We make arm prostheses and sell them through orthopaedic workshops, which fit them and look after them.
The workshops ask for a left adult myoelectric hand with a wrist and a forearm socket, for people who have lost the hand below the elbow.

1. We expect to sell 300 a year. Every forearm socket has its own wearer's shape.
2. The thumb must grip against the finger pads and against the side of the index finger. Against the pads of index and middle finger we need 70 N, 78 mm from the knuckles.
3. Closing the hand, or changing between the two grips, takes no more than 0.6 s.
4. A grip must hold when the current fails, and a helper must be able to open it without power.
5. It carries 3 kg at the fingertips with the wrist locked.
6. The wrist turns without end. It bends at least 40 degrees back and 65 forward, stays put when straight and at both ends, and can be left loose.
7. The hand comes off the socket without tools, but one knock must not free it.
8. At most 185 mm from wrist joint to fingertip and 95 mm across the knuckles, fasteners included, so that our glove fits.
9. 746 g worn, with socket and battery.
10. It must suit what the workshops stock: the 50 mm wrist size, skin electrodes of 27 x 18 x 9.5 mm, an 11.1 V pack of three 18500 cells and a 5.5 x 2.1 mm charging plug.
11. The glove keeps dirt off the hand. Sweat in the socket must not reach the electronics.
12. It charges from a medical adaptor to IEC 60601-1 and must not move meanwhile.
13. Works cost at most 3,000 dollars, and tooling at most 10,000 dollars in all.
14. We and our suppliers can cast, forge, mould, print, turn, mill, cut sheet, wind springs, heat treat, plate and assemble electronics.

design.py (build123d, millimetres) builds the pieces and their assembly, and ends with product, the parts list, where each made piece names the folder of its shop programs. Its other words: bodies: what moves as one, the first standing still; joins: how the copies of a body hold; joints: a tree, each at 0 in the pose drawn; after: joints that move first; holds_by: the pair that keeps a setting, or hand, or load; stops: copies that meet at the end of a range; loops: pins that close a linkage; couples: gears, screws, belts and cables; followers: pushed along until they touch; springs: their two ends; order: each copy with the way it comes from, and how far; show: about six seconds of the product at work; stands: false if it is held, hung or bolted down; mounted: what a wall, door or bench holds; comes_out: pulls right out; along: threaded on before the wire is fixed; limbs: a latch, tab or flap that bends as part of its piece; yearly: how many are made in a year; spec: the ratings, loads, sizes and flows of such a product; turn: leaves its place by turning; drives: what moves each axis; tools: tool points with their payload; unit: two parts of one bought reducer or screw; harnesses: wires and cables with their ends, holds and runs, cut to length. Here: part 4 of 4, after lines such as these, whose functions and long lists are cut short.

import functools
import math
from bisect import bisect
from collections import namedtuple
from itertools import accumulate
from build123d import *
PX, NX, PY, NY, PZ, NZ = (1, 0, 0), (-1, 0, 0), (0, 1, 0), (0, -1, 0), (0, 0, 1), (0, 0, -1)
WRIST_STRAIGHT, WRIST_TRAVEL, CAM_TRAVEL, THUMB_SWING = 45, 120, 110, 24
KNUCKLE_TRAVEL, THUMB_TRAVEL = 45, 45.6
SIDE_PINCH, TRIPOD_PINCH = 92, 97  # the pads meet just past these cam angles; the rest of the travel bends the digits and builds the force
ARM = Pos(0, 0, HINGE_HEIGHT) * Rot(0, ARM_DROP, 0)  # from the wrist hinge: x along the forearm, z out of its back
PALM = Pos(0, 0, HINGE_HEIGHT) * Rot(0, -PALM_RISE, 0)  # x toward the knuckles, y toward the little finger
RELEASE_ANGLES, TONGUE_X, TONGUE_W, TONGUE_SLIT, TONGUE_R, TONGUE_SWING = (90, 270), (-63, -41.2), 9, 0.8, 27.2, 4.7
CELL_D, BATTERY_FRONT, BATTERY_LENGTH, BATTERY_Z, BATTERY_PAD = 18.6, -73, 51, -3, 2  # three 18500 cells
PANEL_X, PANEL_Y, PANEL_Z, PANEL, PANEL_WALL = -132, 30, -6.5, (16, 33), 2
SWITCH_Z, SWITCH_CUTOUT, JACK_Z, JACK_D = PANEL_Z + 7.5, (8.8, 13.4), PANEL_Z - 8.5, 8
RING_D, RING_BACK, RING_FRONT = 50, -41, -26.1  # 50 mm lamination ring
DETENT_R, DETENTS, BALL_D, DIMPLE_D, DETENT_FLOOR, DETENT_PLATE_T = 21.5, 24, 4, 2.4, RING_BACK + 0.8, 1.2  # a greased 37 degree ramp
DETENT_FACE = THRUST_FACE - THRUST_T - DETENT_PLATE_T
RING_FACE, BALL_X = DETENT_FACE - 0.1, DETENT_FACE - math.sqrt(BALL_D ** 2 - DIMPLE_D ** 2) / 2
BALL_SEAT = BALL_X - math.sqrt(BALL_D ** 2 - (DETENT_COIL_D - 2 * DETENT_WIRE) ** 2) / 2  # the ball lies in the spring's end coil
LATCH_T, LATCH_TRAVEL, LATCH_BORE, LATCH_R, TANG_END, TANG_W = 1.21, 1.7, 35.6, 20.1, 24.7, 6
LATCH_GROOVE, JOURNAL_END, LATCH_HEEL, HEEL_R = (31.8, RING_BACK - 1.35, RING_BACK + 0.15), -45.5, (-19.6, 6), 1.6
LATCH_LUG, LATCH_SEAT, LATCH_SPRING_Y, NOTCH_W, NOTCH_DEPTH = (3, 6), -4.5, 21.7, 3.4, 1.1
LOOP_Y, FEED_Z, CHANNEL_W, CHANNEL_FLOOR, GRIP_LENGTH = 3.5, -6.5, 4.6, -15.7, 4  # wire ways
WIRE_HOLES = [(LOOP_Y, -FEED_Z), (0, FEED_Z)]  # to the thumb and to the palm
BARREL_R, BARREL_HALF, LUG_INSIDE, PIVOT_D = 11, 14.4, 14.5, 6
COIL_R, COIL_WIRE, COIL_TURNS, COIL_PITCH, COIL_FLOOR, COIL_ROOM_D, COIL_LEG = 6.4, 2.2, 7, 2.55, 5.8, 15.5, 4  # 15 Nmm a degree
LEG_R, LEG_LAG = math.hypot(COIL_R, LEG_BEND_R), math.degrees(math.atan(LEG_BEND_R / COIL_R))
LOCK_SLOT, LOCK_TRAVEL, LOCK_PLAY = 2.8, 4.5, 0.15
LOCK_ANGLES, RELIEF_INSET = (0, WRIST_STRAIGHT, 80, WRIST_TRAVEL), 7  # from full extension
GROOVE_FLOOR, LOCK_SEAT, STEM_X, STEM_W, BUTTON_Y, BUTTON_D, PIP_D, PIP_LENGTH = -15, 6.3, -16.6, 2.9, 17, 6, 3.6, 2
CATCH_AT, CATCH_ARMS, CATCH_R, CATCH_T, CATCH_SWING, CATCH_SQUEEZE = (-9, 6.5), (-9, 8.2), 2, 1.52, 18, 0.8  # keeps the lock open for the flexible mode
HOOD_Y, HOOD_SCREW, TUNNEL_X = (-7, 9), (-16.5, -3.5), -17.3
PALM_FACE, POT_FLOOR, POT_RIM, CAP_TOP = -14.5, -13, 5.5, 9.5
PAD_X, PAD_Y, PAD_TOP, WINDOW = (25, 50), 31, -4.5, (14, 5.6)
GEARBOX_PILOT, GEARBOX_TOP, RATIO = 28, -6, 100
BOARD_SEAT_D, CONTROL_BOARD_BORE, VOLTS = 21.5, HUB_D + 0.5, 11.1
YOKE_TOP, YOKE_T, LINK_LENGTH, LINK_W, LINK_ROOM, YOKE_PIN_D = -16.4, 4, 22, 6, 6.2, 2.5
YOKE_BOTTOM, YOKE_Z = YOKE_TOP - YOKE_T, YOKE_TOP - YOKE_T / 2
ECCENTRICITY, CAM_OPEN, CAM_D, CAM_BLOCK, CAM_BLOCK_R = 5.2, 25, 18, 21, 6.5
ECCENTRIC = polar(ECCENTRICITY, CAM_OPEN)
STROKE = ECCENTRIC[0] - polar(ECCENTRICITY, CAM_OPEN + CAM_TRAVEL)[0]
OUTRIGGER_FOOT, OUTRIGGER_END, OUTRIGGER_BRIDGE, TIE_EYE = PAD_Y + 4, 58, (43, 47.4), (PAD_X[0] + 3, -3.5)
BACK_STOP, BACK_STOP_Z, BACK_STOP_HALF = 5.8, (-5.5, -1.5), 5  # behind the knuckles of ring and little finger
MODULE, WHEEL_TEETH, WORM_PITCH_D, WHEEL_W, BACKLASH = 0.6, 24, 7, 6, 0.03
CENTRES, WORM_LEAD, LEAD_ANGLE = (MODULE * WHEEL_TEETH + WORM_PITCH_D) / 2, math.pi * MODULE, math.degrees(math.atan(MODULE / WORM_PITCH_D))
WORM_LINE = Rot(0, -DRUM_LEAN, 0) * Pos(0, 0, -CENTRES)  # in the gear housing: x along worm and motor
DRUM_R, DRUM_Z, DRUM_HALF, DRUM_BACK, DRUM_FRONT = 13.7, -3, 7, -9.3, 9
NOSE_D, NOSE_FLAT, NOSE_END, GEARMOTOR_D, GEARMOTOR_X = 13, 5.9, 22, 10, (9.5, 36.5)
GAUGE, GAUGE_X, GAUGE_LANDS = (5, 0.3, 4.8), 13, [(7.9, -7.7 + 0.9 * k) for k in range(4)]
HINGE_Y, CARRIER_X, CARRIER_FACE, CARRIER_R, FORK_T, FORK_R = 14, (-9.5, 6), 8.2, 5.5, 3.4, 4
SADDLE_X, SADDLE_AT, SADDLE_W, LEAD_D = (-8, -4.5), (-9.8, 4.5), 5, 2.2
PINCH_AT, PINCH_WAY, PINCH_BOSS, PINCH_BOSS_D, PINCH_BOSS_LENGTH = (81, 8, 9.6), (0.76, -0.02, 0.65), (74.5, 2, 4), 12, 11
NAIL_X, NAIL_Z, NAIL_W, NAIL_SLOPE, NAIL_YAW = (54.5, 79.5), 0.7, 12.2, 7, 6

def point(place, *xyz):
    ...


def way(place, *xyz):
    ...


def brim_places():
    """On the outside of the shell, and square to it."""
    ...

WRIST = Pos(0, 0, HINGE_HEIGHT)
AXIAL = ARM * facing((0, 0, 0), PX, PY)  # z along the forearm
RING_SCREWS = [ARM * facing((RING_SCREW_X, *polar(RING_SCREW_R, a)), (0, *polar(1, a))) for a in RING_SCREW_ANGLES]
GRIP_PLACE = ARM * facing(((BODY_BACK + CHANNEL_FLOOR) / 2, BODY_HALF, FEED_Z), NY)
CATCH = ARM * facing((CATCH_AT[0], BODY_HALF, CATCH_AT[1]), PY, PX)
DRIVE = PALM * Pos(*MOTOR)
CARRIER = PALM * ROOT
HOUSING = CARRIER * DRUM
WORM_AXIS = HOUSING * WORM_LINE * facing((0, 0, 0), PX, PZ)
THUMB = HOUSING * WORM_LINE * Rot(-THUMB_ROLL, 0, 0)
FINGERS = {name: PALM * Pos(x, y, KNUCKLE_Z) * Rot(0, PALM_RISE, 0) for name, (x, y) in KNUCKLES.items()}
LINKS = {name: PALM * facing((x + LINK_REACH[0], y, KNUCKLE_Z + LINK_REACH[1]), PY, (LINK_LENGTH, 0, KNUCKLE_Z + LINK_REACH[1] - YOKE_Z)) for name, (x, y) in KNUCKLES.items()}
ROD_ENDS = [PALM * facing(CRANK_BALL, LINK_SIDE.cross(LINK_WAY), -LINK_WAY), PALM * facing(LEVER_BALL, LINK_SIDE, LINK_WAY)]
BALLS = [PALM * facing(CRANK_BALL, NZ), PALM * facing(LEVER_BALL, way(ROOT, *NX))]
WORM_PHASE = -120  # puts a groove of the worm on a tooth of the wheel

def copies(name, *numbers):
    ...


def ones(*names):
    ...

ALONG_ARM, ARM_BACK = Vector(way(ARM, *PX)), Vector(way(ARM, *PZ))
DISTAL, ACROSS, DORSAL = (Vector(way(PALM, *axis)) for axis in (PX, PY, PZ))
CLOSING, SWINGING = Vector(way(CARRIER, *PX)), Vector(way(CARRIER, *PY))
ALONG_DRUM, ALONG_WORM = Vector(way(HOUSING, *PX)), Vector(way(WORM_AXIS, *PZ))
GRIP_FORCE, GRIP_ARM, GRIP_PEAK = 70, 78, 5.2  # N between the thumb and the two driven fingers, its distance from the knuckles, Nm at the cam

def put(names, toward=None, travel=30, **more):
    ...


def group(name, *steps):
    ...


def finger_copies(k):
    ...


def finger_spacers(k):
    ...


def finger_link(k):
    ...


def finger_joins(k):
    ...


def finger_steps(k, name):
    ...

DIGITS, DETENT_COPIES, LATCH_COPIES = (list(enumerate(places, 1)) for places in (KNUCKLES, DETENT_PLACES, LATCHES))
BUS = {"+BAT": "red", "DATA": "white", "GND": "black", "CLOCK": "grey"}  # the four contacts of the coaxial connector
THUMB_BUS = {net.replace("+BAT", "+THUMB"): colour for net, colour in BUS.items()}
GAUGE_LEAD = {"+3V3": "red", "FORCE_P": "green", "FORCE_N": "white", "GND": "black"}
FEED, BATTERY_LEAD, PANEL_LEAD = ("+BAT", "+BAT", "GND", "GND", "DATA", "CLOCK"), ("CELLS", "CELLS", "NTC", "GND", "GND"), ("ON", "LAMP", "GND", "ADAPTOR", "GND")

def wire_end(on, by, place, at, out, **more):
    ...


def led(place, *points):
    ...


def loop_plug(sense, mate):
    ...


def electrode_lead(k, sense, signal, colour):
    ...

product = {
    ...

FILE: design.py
    "bodies": {
        "socket": ones("Inner socket", "Forearm socket"),
        **{f"detent {k}": [f"Detent ball-{k}"] for k, _ in DETENT_COPIES},
        **{f"latch {k}": [f"Latch slide-{k}"] for k, _ in LATCH_COPIES},
        "detent plate": ones("Detent plate"),
        "wrist": [*ones("Coupling ring", "Coaxial socket", "Float ring", "Wrist board", "Wrist body", "Lock spring", "Catch pin", "Catch O-ring", "Cable hood", "Hood screw",
                        "Wrist cheek", "Wrist pivot", "Pivot screw", "Centring spring", "Cable grip", "Board ring"),
                  *copies("Coupling screw", 1, 2, 3, 4), *copies("Locating dowel", 1, 2), *copies("Cheek screw", 1, 2)],
        "lock": ones("Lock plate", "Lock button"),
        "catch": ones("Lock catch"),
        "palm": [*ones("Palm frame", "Wrist rocker", "Wrist sleeve", "Gearbox case", "Motor flange", "Control board", "Motor stator", "Motor cap", "Release seal", "Outrigger",
                       "Long knuckle pin", "Knuckle pin screw", "Guide washer", "Thumb bracket", "Bracket washer", "Bracket screw"),
                 *copies("Locating dowel", 3, 4, 5), *copies("Control board screw", 1, 2, 3, 4),
                 *(c for name in ("Wrist bush", "Gearbox screw", "Rotor bearing outer", "Outrigger screw", "Short knuckle pin", "Bracket foot screw") for c in copies(name, 1, 2)),
                 *(c for name in ("Heel screw", "Cap screw", "Guide post", "Guide screw washer", "Guide screw") for c in copies(name, 1, 2, 3))],
        "rotor": [*ones("Rotor shaft", "Rotor disc", "Motor rotor", "Bearing spacer", "Gearbox sun"), *copies("Rotor bearing inner", 1, 2)],
        "cam": [*ones("Cam", "Gearbox output", "Crank", "Rod end ball"), *copies("Crank dowel", 1, 2), *copies("Cam screw", 1, 2)],
        "cam block": ones("Cam block"),
        "yoke": ["Yoke-1", *copies("Yoke pin", 1, 2), *copies("Spring anchor", 1, 2), *copies("Spring spacer", 3, 6)],
        **{f"{name} finger": [*finger_copies(k).values(), *finger_spacers(k)] for k, name in DIGITS},
        **{f"{name} link": [finger_link(k)] for k, name in DIGITS},
        "thumb link": ["Link sleeve-1", *copies("Rod end", 1, 2)],
        "carrier": [*ones("Thumb carrier", "Carrier pin", "Wheel spindle", "Tolerance ring", "Worm wheel"), "Rod end ball-2"],
        "thumb": [*ones("Gear housing", "Wheel cover", "Worm bush", "Thumb motor", "Thumb body", "Thumb cover", "Thumb inset", "Board pad", "Thumb board",
                        "Thumb capacitor", "Thumb gauge", "Board wrap", "Worm thrust washer", "Motor thrust washer"), *copies("Cable tie", 1, 2)],
        "worm": ones("Worm", "Worm screw", "Thumb motor shaft"),
    },
    "joins": [
        ["Battery wrap-1", "Battery-1", "glue"], ["Battery pad-1", "Battery-1", "glue"],  # self-adhesive
        ["Switch-1", "Forearm socket-1", "snap"], ["Journal liner-1", "Socket ring-1", "press"], ["Board ring-1", "Coupling ring-1", "snap"],
        *([electrode, "Inner socket-1", "glue"] for electrode in copies("Electrode", 1, 2)),
        ["Coaxial plug-1", "Socket board-1", "solder"], ["Coaxial socket-1", "Wrist board-1", "solder"], ["Spiral ring-1", "Socket ring-1", "snap"],
        ["Float ring-1", "Coaxial socket-1", "glue"], ["Float ring-1", "Coupling ring-1", "glue"],
        ["Locating dowel-1", "Wrist body-1", "press"], ["Locating dowel-2", "Wrist body-1", "press"], ["Locating dowel-3", "Wrist rocker-1", "press"],
        ["Lock button-1", "Lock plate-1", "glue"], ["Cable grip-1", "Wrist body-1", "glue"], ["Wrist sleeve-1", "Wrist rocker-1", "press"],
        *([bush, "Wrist sleeve-1", "press"] for bush in copies("Wrist bush", 1, 2)),
        *([ring, "Motor flange-1", "glue"] for ring in copies("Rotor bearing outer", 1, 2)), *([ring, "Rotor shaft-1", "press"] for ring in copies("Rotor bearing inner", 1, 2)),
        ["Motor stator-1", "Motor flange-1", "glue"],  # releasable retaining compound: the stator is pulled off to change the control board
        ["Motor stator-1", "Control board-1", "solder"], ["Motor rotor-1", "Rotor disc-1", "glue"], ["Release seal-1", "Motor cap-1", "glue"],
        ["Rotor shaft-1", "Rotor disc-1", "press"], *([pin, "Cam-1", "press"] for pin in copies("Crank dowel", 1, 2)),
        *([pin, "Yoke-1", "press"] for pin in copies("Yoke pin", 1, 2)),
        *([dowel, "Palm frame-1", "press"] for dowel in copies("Locating dowel", 4, 5)),
        *(join for k, _ in DIGITS for join in finger_joins(k)),
        ["Carrier pin-1", "Thumb carrier-1", "press"], ["Thumb motor-1", "Gear housing-1", "glue"],
        ["Tolerance ring-1", "Wheel spindle-1", "press"], ["Worm wheel-1", "Tolerance ring-1", "press"],
        ["Wheel cover-1", "Gear housing-1", "press"], ["Worm bush-1", "Gear housing-1", "press"],
        ["Thumb body-1", "Gear housing-1", "glue"], ["Thumb cover-1", "Thumb body-1", "overmould"], ["Thumb inset-1", "Thumb body-1", "glue"],
        ["Thumb capacitor-1", "Thumb board-1", "solder"], ["Thumb gauge-1", "Gear housing-1", "glue"],
        ["Board pad-1", "Gear housing-1", "glue"], ["Thumb board-1", "Board pad-1", "glue"], *([tie, "Board wrap-1", "tie"] for tie in copies("Cable tie", 1, 2)),
        *([tie, "Gear housing-1", "tie"] for tie in copies("Cable tie", 1, 2)),
    ],
    "joints": [
        {"name": "wrist rotation", "type": "hinge", "on": "socket", "moves": "detent plate", "at": point(ARM, DETENT_FACE + DETENT_PLATE_T / 2, 0, 0), "axis": ALONG_ARM,
         "holds_by": ["Detent ball-1", "Detent plate-1"]},  # eight balls at 35 to 39 N hold 4.5 to 5 Nm without friction; 3 kg at the fingertips asks 4.2
        *({"name": f"detent {k}", "type": "slide", "on": "socket", "moves": f"detent {k}", "at": point(AXIAL, *p, BALL_X), "axis": ALONG_ARM,
           "range": [DETENT_FACE - BALL_D / 2 - BALL_X, 0]} for k, p in DETENT_COPIES),
        *({"name": f"latch {k}", "type": "slide", "on": "socket", "moves": f"latch {k}", "at": point(place, LATCH_R + 1, 0, 0), "axis": way(place, *NX), "range": [0, LATCH_TRAVEL]}
          for k, place in LATCH_COPIES),
        {"name": "disconnect", "type": "slide", "on": "detent plate", "moves": "wrist", "at": point(ARM, DETENT_FACE, 0, 0), "axis": ALONG_ARM,
         "range": [0, RING_FRONT - JOURNAL_END + 1], "comes_out": True, "after": {f"release {k}": TONGUE_SWING for k, _ in LATCH_COPIES},
         "holds_by": ["Latch slide-1", "Coupling ring-1"]},
        {"name": "wrist lock", "type": "slide", "on": "wrist", "moves": "lock", "at": point(ARM, STEM_X, 0, 0), "axis": -ACROSS, "range": [0, LOCK_TRAVEL]},
        {"name": "lock catch", "type": "hinge", "on": "wrist", "moves": "catch", "at": point(CATCH, 0, 0, CATCH_T / 2), "axis": -ACROSS, "range": [0, CATCH_SWING],
         "after": {"wrist lock": LOCK_TRAVEL}, "holds_by": ["Catch O-ring-1", "Lock catch-1"]},
        {"name": "wrist flexion", "type": "hinge", "on": "wrist", "moves": "palm", "at": point(ARM, 0, BARREL_HALF / 2, 0), "axis": ACROSS, "range": [0, WRIST_TRAVEL],
         "after": {"wrist lock": LOCK_TRAVEL}, "holds_by": ["Lock plate-1", "Wrist rocker-1"]},
        {"name": "grip", "type": "hinge", "on": "palm", "moves": "cam", "at": point(DRIVE, 0, 0, POT_FLOOR), "axis": DORSAL, "range": [0, CAM_TRAVEL]},
        {"name": "rotor", "type": "hinge", "on": "palm", "moves": "rotor", "at": point(DRIVE, 0, 0, 0), "axis": DORSAL},
        {"name": "yoke", "type": "slide", "on": "palm", "moves": "yoke", "at": point(DRIVE, 0, 0, YOKE_Z), "axis": -DISTAL, "range": [0, STROKE]},
        {"name": "cam block", "type": "slide", "on": "yoke", "moves": "cam block", "at": point(DRIVE, *ECCENTRIC, YOKE_Z), "axis": ACROSS, "range": [0, ECCENTRICITY - ECCENTRIC[1]]},
        *({"name": f"{name} knuckle", "type": "hinge", "on": "palm", "moves": f"{name} finger", "at": point(place, 0, 0, 0), "axis": ACROSS, "range": [0, KNUCKLE_TRAVEL]}
          for name, place in FINGERS.items()),
        *({"name": f"{name} link", "type": "hinge", "on": f"{name} finger", "moves": f"{name} link", "at": point(place, 0, 0, 0), "axis": ACROSS} for name, place in LINKS.items()),
        {"name": "thumb closing", "type": "hinge", "on": "palm", "moves": "carrier", "at": point(CARRIER, 0, HINGE_Y, 0), "axis": CLOSING, "range": [0, THUMB_TRAVEL]},
        {"name": "thumb link", "type": "ball", "on": "cam", "moves": "thumb link", "at": point(BALLS[0], 0, 0, 0), "axis": DORSAL,
         "range": {"tilt": [-15, 15], "lean": [-15, 15], "turn": [-CAM_TRAVEL, 5]}},  # the linkage sets these limits, not the rod end
        {"name": "thumb swing", "type": "hinge", "on": "carrier", "moves": "thumb", "at": point(CARRIER, 0, 0, 0), "axis": SWINGING, "range": [0, THUMB_SWING]},
        {"name": "worm", "type": "hinge", "on": "thumb", "moves": "worm", "at": point(WORM_AXIS, 0, 0, 0), "axis": ALONG_WORM},
    ],
    "limbs": [{"name": f"release {k}", "of": "Forearm socket-1", "at": point(ARM, TONGUE_X[0], 0, sense * TONGUE_R), "axis": ACROSS * sense, "range": [0, TONGUE_SWING],
               "box": list(zip((TONGUE_X[0], TONGUE_X[1] + TONGUE_SLIT / 2), (-(TONGUE_W + TONGUE_SLIT) / 2, (TONGUE_W + TONGUE_SLIT) / 2),
                               sorted((sense * TANG_END, sense * (TONGUE_R + 2)))))} for k, sense in ((1, 1), (2, -1))],
    "stops": [
        *({"joint": f"latch {k}", "at": at, "between": [f"Latch slide-{k}", "Board carrier-1"]} for k, _ in LATCH_COPIES for at in (0, LATCH_TRAVEL)),
        {"joint": "lock catch", "at": 0, "between": ["Lock catch-1", "Wrist pivot-1"]}, {"joint": "lock catch", "at": CATCH_SWING, "between": ["Lock catch-1", "Lock button-1"]},
        {"joint": "wrist lock", "at": 0, "between": ["Lock plate-1", "Wrist rocker-1"]}, {"joint": "wrist lock", "at": LOCK_TRAVEL, "between": ["Lock plate-1", "Wrist body-1"]},
        *({"joint": "wrist flexion", "at": at, "between": ["Wrist rocker-1", "Lock plate-1"]} for at in (0, WRIST_TRAVEL)),
        *({"joint": "yoke", "at": at, "between": ["Yoke-1", "Guide post-2"]} for at in (0, STROKE)),
        *({"joint": "thumb swing", "at": at, "between": ["Gear housing-1", "Thumb carrier-1"]} for at in (0, THUMB_SWING)),
    ],
    "loops": [
        {"between": ["cam block", "cam"], "at": point(DRIVE, *ECCENTRIC, YOKE_Z), "axis": DORSAL},
        *({"between": [f"{name} link", "yoke"], "at": point(place, -LINK_LENGTH, 0, 0), "axis": ACROSS} for name, place in LINKS.items()),
        {"type": "ball", "between": ["thumb link", "carrier"], "at": point(BALLS[1], 0, 0, 0), "axis": CLOSING},
    ],
    "couples": [
        {"follows": "rotor", "drive": "grip", "ratio": RATIO, "between": ["Gearbox sun-1", "Gearbox output-1"], "unit": True},
        {"follows": "worm", "drive": "thumb swing", "ratio": -WHEEL_TEETH, "between": ["Worm-1", "Worm wheel-1"]},
    ],
    "followers": [*({"joint": f"detent {k}", "between": [f"Detent ball-{k}", "Detent plate-1"], "toward": 1} for k, _ in DETENT_COPIES),
                  *({"joint": f"latch {k}", "between": [f"Latch slide-{k}", f"release {k}"], "toward": -1} for k, _ in LATCH_COPIES)],
    "springs": [
        *({"copy": f"Detent spring-{k}", "from": ["socket", point(AXIAL, *p, DETENT_FLOOR)], "to": [f"detent {k}", point(AXIAL, *p, BALL_SEAT)]}
          for k, p in DETENT_COPIES),
        *({"copy": f"Latch spring-{k}", "from": ["socket", point(place, LATCH_SEAT, LATCH_SPRING_Y, 0)], "to": [f"latch {k}", point(place, LATCH_LUG[0], LATCH_SPRING_Y, 0)]}
          for k, place in LATCH_COPIES),
        {"copy": "Lock spring-1", "from": ["wrist", point(ARM, STEM_X, LOCK_SEAT, 0)], "to": ["lock", point(ARM, STEM_X, BUTTON_Y, 0)]},
        {"copy": "Centring spring-1", "from": ["wrist", point(ARM, LEG_R, -LUG_INSIDE - COIL_LEG, 0)], "to": ["palm", point(ARM, LEG_R, COIL_FLOOR + COIL_LEG, 0)]},
    ],
    "drives": [  # neither has a brake: gearbox and worm lock themselves
        {"joint": "grip", "by": ["Motor stator-1", "Motor rotor-1"], "rated": 2.6, "peak": GRIP_PEAK, "speed": 225, "brake": True},  # 48% through the gearbox; the full grip takes 5 Nm
        {"joint": "thumb swing", "by": ["Thumb motor-1", "Thumb motor shaft-1"], "rated": 0.45, "peak": 0.8, "speed": 60, "brake": True},  # 38% through the worm
    ],
    # +BAT: 11.1 V from the battery through a 4 A time-lag fuse and a transistor, which the switch or a plugged-in adaptor turns off, stopping both drives and
    # the electrodes; 2.2 A at the rated torque, 4.4 A for the moment of the full grip, on doubled wires and contacts.
    # +THUMB: from +BAT through a 1 A fuse on the wrist board. ADAPTOR: 19 V 0.4 A from a medical adaptor (IEC 60601-1, two means of patient protection).
    # Socket board: charger (12.6 V, 0.5 A), supply of both electrodes (VEMG, 2 mA), lamp and beeper, and the master that commands both drives over DATA and CLOCK.
    # Control board, on the harness Feed: MP6536 bridge (5.5 A peak) for the main motor, 3.3 V for its three Hall latches and its current sensor.
    # Thumb board, on the harnesses Wrist and Thumb lead: DRV8231A bridge, limited to 0.5 A, for the thumb motor; 3.3 V for its controller and the gauge (3.3 mA).
    "harnesses": [
        {"name": "Wrist", "after": "Coaxial socket-1",
         "ends": {"board": {"board": "Wrist board-1", "ref": "J2", "out": ALONG_ARM}, "loop": {**loop_plug(1, "Thumb lead.loop"), "fitted_in_place": True}},
         "holds": {"hood": {"by": "glue", "on": "Cable hood-1", "at": point(ARM, TUNNEL_X, LOOP_Y, 25), "along": ARM_BACK, "after": "@wrist body"}},
         "runs": [{"via": ["board", 31, *led(ARM, (-22, *WIRE_HOLES[0]), (-18, LOOP_Y, 14)), "hood"], "cover": "sleeve"},
                  {"via": ["hood", 27, point(WRIST, 6, 11, 41), "loop"], "cover": "sleeve"}],
         "wires": [[net, f"board.{pin}", f"loop.{pin}", f"AWG28 silicone {colour}", 0.2] for pin, (net, colour) in enumerate(THUMB_BUS.items(), 1)]},
        {"name": "Feed", "after": "Coaxial socket-1",
         "ends": {"board": {"board": "Wrist board-1", "ref": "J3", "out": ALONG_ARM},
                  "control": {"board": "Control board-1", "ref": "J1", "amps": 2.5, "after": "Pivot screw-1", "fitted_in_place": True}},
         "holds": {"way out": {"by": "Cable grip-1", "at": point(GRIP_PLACE, 0, 0, GRIP_LENGTH / 2), "along": ACROSS, "after": "@wrist body"},
                   "bridge": {"tie": "Outrigger-1", "at": point(PALM, TIE_EYE[0], PAD_Y + 2, BACK_STOP_Z[1] + 1.9), "along": DISTAL, "after": "Pivot screw-1"}},
         "runs": [{"via": ["board", 29, *led(ARM, (-22, *WIRE_HOLES[1]), (-18, 8, FEED_Z)), "way out"], "cover": "sleeve"},
                  {"via": ["way out", 55, *led(WRIST, (-14, 29, 5), (0, 31, 2), (11, 32, 11)), "bridge"], "cover": "braid"},
                  {"via": ["bridge", 18, point(PALM, 37, 31, -1), "control"], "cover": "braid"}],
         "wires": [[net, f"board.{pin}", f"control.{pin}", f"AWG{26 if pin < 5 else 28} silicone {BUS[net]}", 1.1 if pin < 5 else 0.01] for pin, net in enumerate(FEED, 1)]},
        {"name": "Thumb lead", "after": "Thumb board-1",
         "ends": {"board": {"board": "Thumb board-1", "ref": "J1", "out": -ALONG_DRUM}, "loop": loop_plug(-1, "Wrist.loop")},
         "holds": {"relief": {"by": "Board wrap-1", "at": point(HOUSING * Pos(0, 0, DRUM_Z), sum(SADDLE_X) / 2, *SADDLE_AT), "along": -ALONG_DRUM, "after": "Board wrap-1"}},
         "runs": [["board", 3, "relief"], ["relief", 90, *led(WRIST, (15, -52, 16), (9, -47, 28), (5, -35, 36), (2.5, -20, 40)), "loop"]],
         "wires": [[net, f"board.{pin}", f"loop.{pin}", f"AWG28 silicone {colour}", 0.2] for pin, (net, colour) in enumerate(THUMB_BUS.items(), 1)]},
        {"name": "Thumb motor", "after": "Thumb board-1",
         "ends": {"motor": wire_end("Thumb motor-1", "lead", HOUSING * WORM_LINE, (GEARMOTOR_X[1], -0.5, 0), PX, row=way(WORM_AXIS, *PX)),
                  "board": {"board": "Thumb board-1", "ref": "J2", "out": ALONG_DRUM}},
         "runs": [["motor", 40, *led(HOUSING * WORM_LINE, (39.5, -3, 0), (36, -5.8, 0), (28, -5.9, 0), (22, -7.3, 0), (13, -7.3, 0)), "board"]],
         "wires": [[f"M{pin}", f"motor.{pin}", f"board.{pin}", f"AWG32 PTFE {colour}", 0.2] for pin, colour in ((1, "red"), (2, "black"))]},
        {"name": "Thumb gauge", "after": "Thumb board-1",
         "ends": {"gauge": wire_end("Thumb gauge-1", "lead", HOUSING * WORM_LINE, (GAUGE_X + 2, -NOSE_FLAT - 1, -1.3), NX, row=way(WORM_AXIS, *PX)),
                  "board": {"board": "Thumb board-1", "ref": "J3", "out": ALONG_DRUM}},
         "runs": [["gauge", 10, "board"]],
         "wires": [[net, f"gauge.{pin}", f"board.{pin}", f"AWG36 PTFE {colour}", 0.004] for pin, (net, colour) in enumerate(GAUGE_LEAD.items(), 1)]},
        {"name": "Battery lead", "after": "Battery-1",
         "ends": {"cells": wire_end("Battery-1", "lead", ARM, (BATTERY_FRONT, 0, BATTERY_Z), PX, row=ARM_BACK), "board": {"board": "Socket board-1", "ref": "J1"}},
         "runs": [["cells", 70, *led(ARM, (-66, -6, -3), (-65, -16, 5), (-70, -11, 17), (-69, -2, 17)), "board"]],
         "wires": [[net, f"cells.{pin}", f"board.{pin}", f"AWG26 silicone {dict(CELLS='red', NTC='white', GND='black')[net]}", 0.01 if net == "NTC" else 1.1]
                   for pin, net in enumerate(BATTERY_LEAD, 1)]},
        {"name": "Panel", "after": "Switch-1",
         "ends": {"switch": wire_end("Switch-1", "solder", ARM, (PANEL_X, PANEL_Y - 12, SWITCH_Z), NY, row=ARM_BACK, pitch=2.5),
                  "jack": wire_end("Charging jack-1", "solder", ARM, (PANEL_X, PANEL_Y - 13, JACK_Z), NY, row=ALONG_ARM, pitch=3),
                  "board": {"board": "Socket board-1", "ref": "J2"}},
         "holds": {"fork": {"at": point(ARM, -124, 7, 17), "along": ALONG_ARM}},
         "runs": [["switch", 26, point(ARM, PANEL_X, 9, 9), "fork"], ["jack", 42, *led(ARM, (PANEL_X + 1, 10, -7), (PANEL_X + 1, 5, 8)), "fork"],
                  ["fork", 135, *led(ARM, (-112, -9, 17), (-99, 9, 17), (-86, -6, 18), (-75, 9, 17), (-67, 17, 8)), "board"]],
         "wires": [[net, start, f"board.{pin}", f"AWG26 silicone {colour}", 0.4 if "jack" in start else 0.01] for pin, (net, start, colour) in
                   enumerate(zip(PANEL_LEAD, ("switch.1", "switch.3", "switch.2", "jack.1", "jack.2"), ("orange", "green", "blue", "yellow", "black")), 1)]},
        electrode_lead(1, 1, "OPEN", "white"), electrode_lead(2, -1, "CLOSE", "grey"),
    ],
    "tools": [{"on": "Finger cover-2", "at": point(FINGERS["middle"], 88, 0, -13), "payload_kg": 3}],
    "order": [  # "poured": the silicone is pressed onto its primed core in a mould
        *(finger_steps(k, name) for k, name in DIGITS),
        group("sleeve", put("Wrist sleeve-1"), put("Wrist bush-1", NY), put("Wrist bush-2", PY)),
        group("rocker", put("Wrist rocker-1"), put("@sleeve", NY), put("Locating dowel-3", DORSAL)),
        # The bearings are pressed onto the shaft by their inner rings; the rotor then slides into its hub and is turned until its flat finds the sun.
        group("rotor", put("Rotor disc-1"), put("Rotor shaft-1", DORSAL), put(["Rotor bearing outer-2", "Rotor bearing inner-2"], -DORSAL), put("Bearing spacer-1", -DORSAL),
              put(ones("Rotor bearing outer", "Rotor bearing inner"), -DORSAL), put("Motor rotor-1", -DORSAL)),
        group("cam", put("Cam-1"), put(copies("Crank dowel", 1, 2), -DORSAL), put("Cam block-1", DORSAL)),
        group("worm wheel", put("Wheel spindle-1"), put("Tolerance ring-1", SWINGING), put("Worm wheel-1", SWINGING)),
        group("thumb link", put("Link sleeve-1"), *(put([f"Rod end-{k}", f"Rod end ball-{k}"], way(place, *NX)) for k, place in enumerate(ROD_ENDS, 1))),
        group("worm drive", put(ones("Thumb motor", "Thumb motor shaft")), put("Motor thrust washer-1", -ALONG_WORM), put("Worm-1", -ALONG_WORM),
              put("Worm screw-1", way(WORM_AXIS * Rot(0, 0, WORM_PHASE), *PX))),
        group("thumb shell", put("Thumb body-1"), put("Thumb cover-1", in_place="poured"), put("Thumb inset-1", way(THUMB * Rot(0, 0, NAIL_YAW), *NY))),

        group("thumb", put("Gear housing-1"), put("Worm bush-1", -ALONG_WORM), put("Worm thrust washer-1", ALONG_WORM), put("@worm wheel", -SWINGING), put("Wheel cover-1", -SWINGING),
              put("@worm drive", ALONG_WORM, 32, lead=WORM_LEAD, at=point(WORM_AXIS, 0, 0, 0)), put("Thumb gauge-1", -SWINGING), put("Board pad-1", -SWINGING),
              put("Thumb board-1", -SWINGING), put("Thumb capacitor-1", -SWINGING), put("@thumb shell", ALONG_WORM, 40), put("Board wrap-1", -ALONG_DRUM),
              put(copies("Cable tie", 1, 2), in_place="tied"), put("Thumb carrier-1", SWINGING), put("@thumb link", -CLOSING)),
        group("palm", put("Palm frame-1"), put("@rocker", -DORSAL), put(copies("Heel screw", 1, 2, 3), DORSAL),
              put(ones("Gearbox case", "Gearbox output", "Gearbox sun"), DORSAL), put(copies("Gearbox screw", 1, 2), -DORSAL),
              put("Motor flange-1", DORSAL), put("Control board-1", DORSAL), put(copies("Control board screw", 1, 2, 3, 4), DORSAL), put("Motor stator-1", DORSAL),
              put("@rotor", DORSAL), put("Motor cap-1", DORSAL), put(copies("Cap screw", 1, 2, 3), DORSAL), put("Release seal-1", DORSAL),
              put(copies("Locating dowel", 4, 5), PY), put("Outrigger-1", PY), put(copies("Outrigger screw", 1, 2), PY),
              put(copies("Guide post", 1, 2, 3), -DORSAL), put("Yoke-1", -DORSAL), put(copies("Guide screw washer", 1, 2, 3), -DORSAL), put(copies("Guide screw", 1, 2, 3), -DORSAL),
              put("@index", DISTAL, 60), put("@middle", DISTAL, 60), put("Long knuckle pin-1", NY, 50), put("Knuckle pin screw-1", PY), put("Yoke pin-1", NY), put("Yoke pin-2", PY),
              put("@cam", -DORSAL), put("Crank-1", -DORSAL), put(copies("Cam screw", 1, 2), -DORSAL),
              put("@ring", DISTAL, 60), put("Guide washer-1", path=[-DISTAL * 9, DORSAL * 30]), put("Short knuckle pin-1", PY), put("Spring spacer-3", -DORSAL), put("Spring anchor-1", PY),
              put("@little", PX, 70), put("Short knuckle pin-2", PY), put("Spring spacer-6", -DORSAL), put("Spring anchor-2", PY),
              put("Thumb bracket-1", -DORSAL), put(copies("Bracket foot screw", 1, 2), -DORSAL), put("Bracket washer-1", NY), put("Bracket screw-1", NY),
              put("@thumb", -DORSAL, 40), put("Carrier pin-1", CLOSING)),  # each ball stud is turned in with a key as its group arrives
        group("coaxial socket", put("Wrist board-1"), put("Coaxial socket-1", -ALONG_ARM)),
        group("wrist body", put("Wrist body-1"), put(copies("Locating dowel", 1, 2), -ALONG_ARM), put("Lock plate-1", -ALONG_ARM), put("Lock spring-1", PY),
              put("Lock button-1", PY), put("Lock catch-1", PY), put("Catch O-ring-1", PY), put("Catch pin-1", PY),
              put("Cable grip-1", -ALONG_ARM), put("Cable hood-1", ARM_BACK), put("Hood screw-1", ARM_BACK)),
        group("hand", put("Coupling ring-1"), put("@coaxial socket", -ALONG_ARM), put("Board ring-1", -ALONG_ARM), put("Float ring-1", -ALONG_ARM),
              put("@wrist body", ALONG_ARM), put(copies("Coupling screw", 1, 2, 3, 4), ALONG_ARM),
              put("@palm", path=[ALONG_ARM * 3, (80, 0, 0)]), put("Centring spring-1", NY), put("Wrist cheek-1", NY), put(copies("Cheek screw", 1, 2), NY),
              put("Wrist pivot-1", PY, 50), put("Pivot screw-1", NY)),
        group("socket board", put("Socket board-1"), put("Coaxial plug-1", ALONG_ARM)),
        *(group(f"latch {k}", put(f"Latch slide-{k}"), put(f"Latch spring-{k}", way(place, *NX))) for k, place in LATCH_COPIES),
        group("socket ring", put("Socket ring-1"), put("Journal liner-1", ALONG_ARM),
              *(put([f"Detent {what}-{k}" for k, _ in DETENT_COPIES], ALONG_ARM) for what in ("spring", "ball")), put("Detent plate-1", ALONG_ARM),
              put("Thrust washer-1", ALONG_ARM), put("Spiral ring-1", ALONG_ARM), *(put(f"@latch {k}", -ALONG_ARM) for k, _ in LATCH_COPIES),
              put("Board carrier-1", -ALONG_ARM), put("@socket board", -ALONG_ARM), put(copies("Socket board screw", 1, 2, 3, 4), -ALONG_ARM)),
        group("inner socket", put("Inner socket-1"), put("Electrode-1", PY), put("Electrode-2", NY)),
        group("battery", put("Battery-1"), put("Battery wrap-1", ALONG_ARM, 40), put("Battery pad-1", -ALONG_ARM)),
        put("Forearm socket-1"), put("@battery", -ALONG_ARM, 170), put("Charging jack-1", PY), put("Jack nut-1", path=[-ACROSS * 14, -ALONG_ARM * 120]), put("Switch-1", PY),
        put("@inner socket", -ALONG_ARM, 120),
        *(put(f"Brim screw-{k}", way(ARM * place, *PZ)) for k, place in enumerate(brim_places(), 1)), put("@socket ring", ALONG_ARM, 40),
        *(put(f"Ring screw-{k}", way(place, *PZ)) for k, place in enumerate(RING_SCREWS, 1)),
        put("@hand", ALONG_ARM, aside={f"Latch slide-{k}": way(place, -LATCH_TRAVEL, 0, 0) for k, place in LATCH_COPIES}),
    ],
    "show": [
        *({"move": {"grip": angle, "wrist flexion": 0, "wrist rotation": 0}, "seconds": 0.6} for angle in (SIDE_PINCH, 0)),  # side pinch
        {"move": {"thumb swing": THUMB_SWING, "wrist lock": LOCK_TRAVEL}, "seconds": 0.5}, {"move": {"wrist flexion": LOCK_ANGLES[2]}, "seconds": 0.8},
        {"move": {"wrist lock": 0, "grip": TRIPOD_PINCH, "wrist flexion": LOCK_ANGLES[2], "wrist rotation": 0}, "seconds": 0.7},  # opposed grip
        {"move": {"wrist rotation": -90}, "seconds": 1},
        {"move": {"grip": 0, "wrist lock": LOCK_TRAVEL, "wrist flexion": LOCK_ANGLES[2], "wrist rotation": -90}, "seconds": 0.6},
        {"move": {"wrist rotation": 0, "wrist flexion": 0, "thumb swing": 0}, "seconds": 1.1}, {"move": {"wrist lock": 0}, "seconds": 0.2},
    ],
    "spec": {"grams": 746,  # the whole worn system
             "volts": VOLTS,
             "work": [{"drive": "grip", "by": "motor", "out": "index knuckle", "travel": KNUCKLE_TRAVEL, "newtons": GRIP_FORCE * GRIP_ARM, "rated": 1000 * GRIP_PEAK}],
             "loads": [{"on": "Thumb body-1", "newtons": GRIP_FORCE, "way": way(THUMB, *NY), "at": point(THUMB, PINCH_BOSS[0], PINCH_BOSS[1] + PINCH_BOSS_LENGTH, PINCH_BOSS[2])},  # side pinch; opposed, the fingers press it onto its other stop
                       *({"on": f"Finger core-{k}", "newtons": GRIP_FORCE / 2, "way": PZ, "at": point(FINGERS[name], GRIP_ARM, 0, -5)} for k, name in DIGITS[:2])]},
}
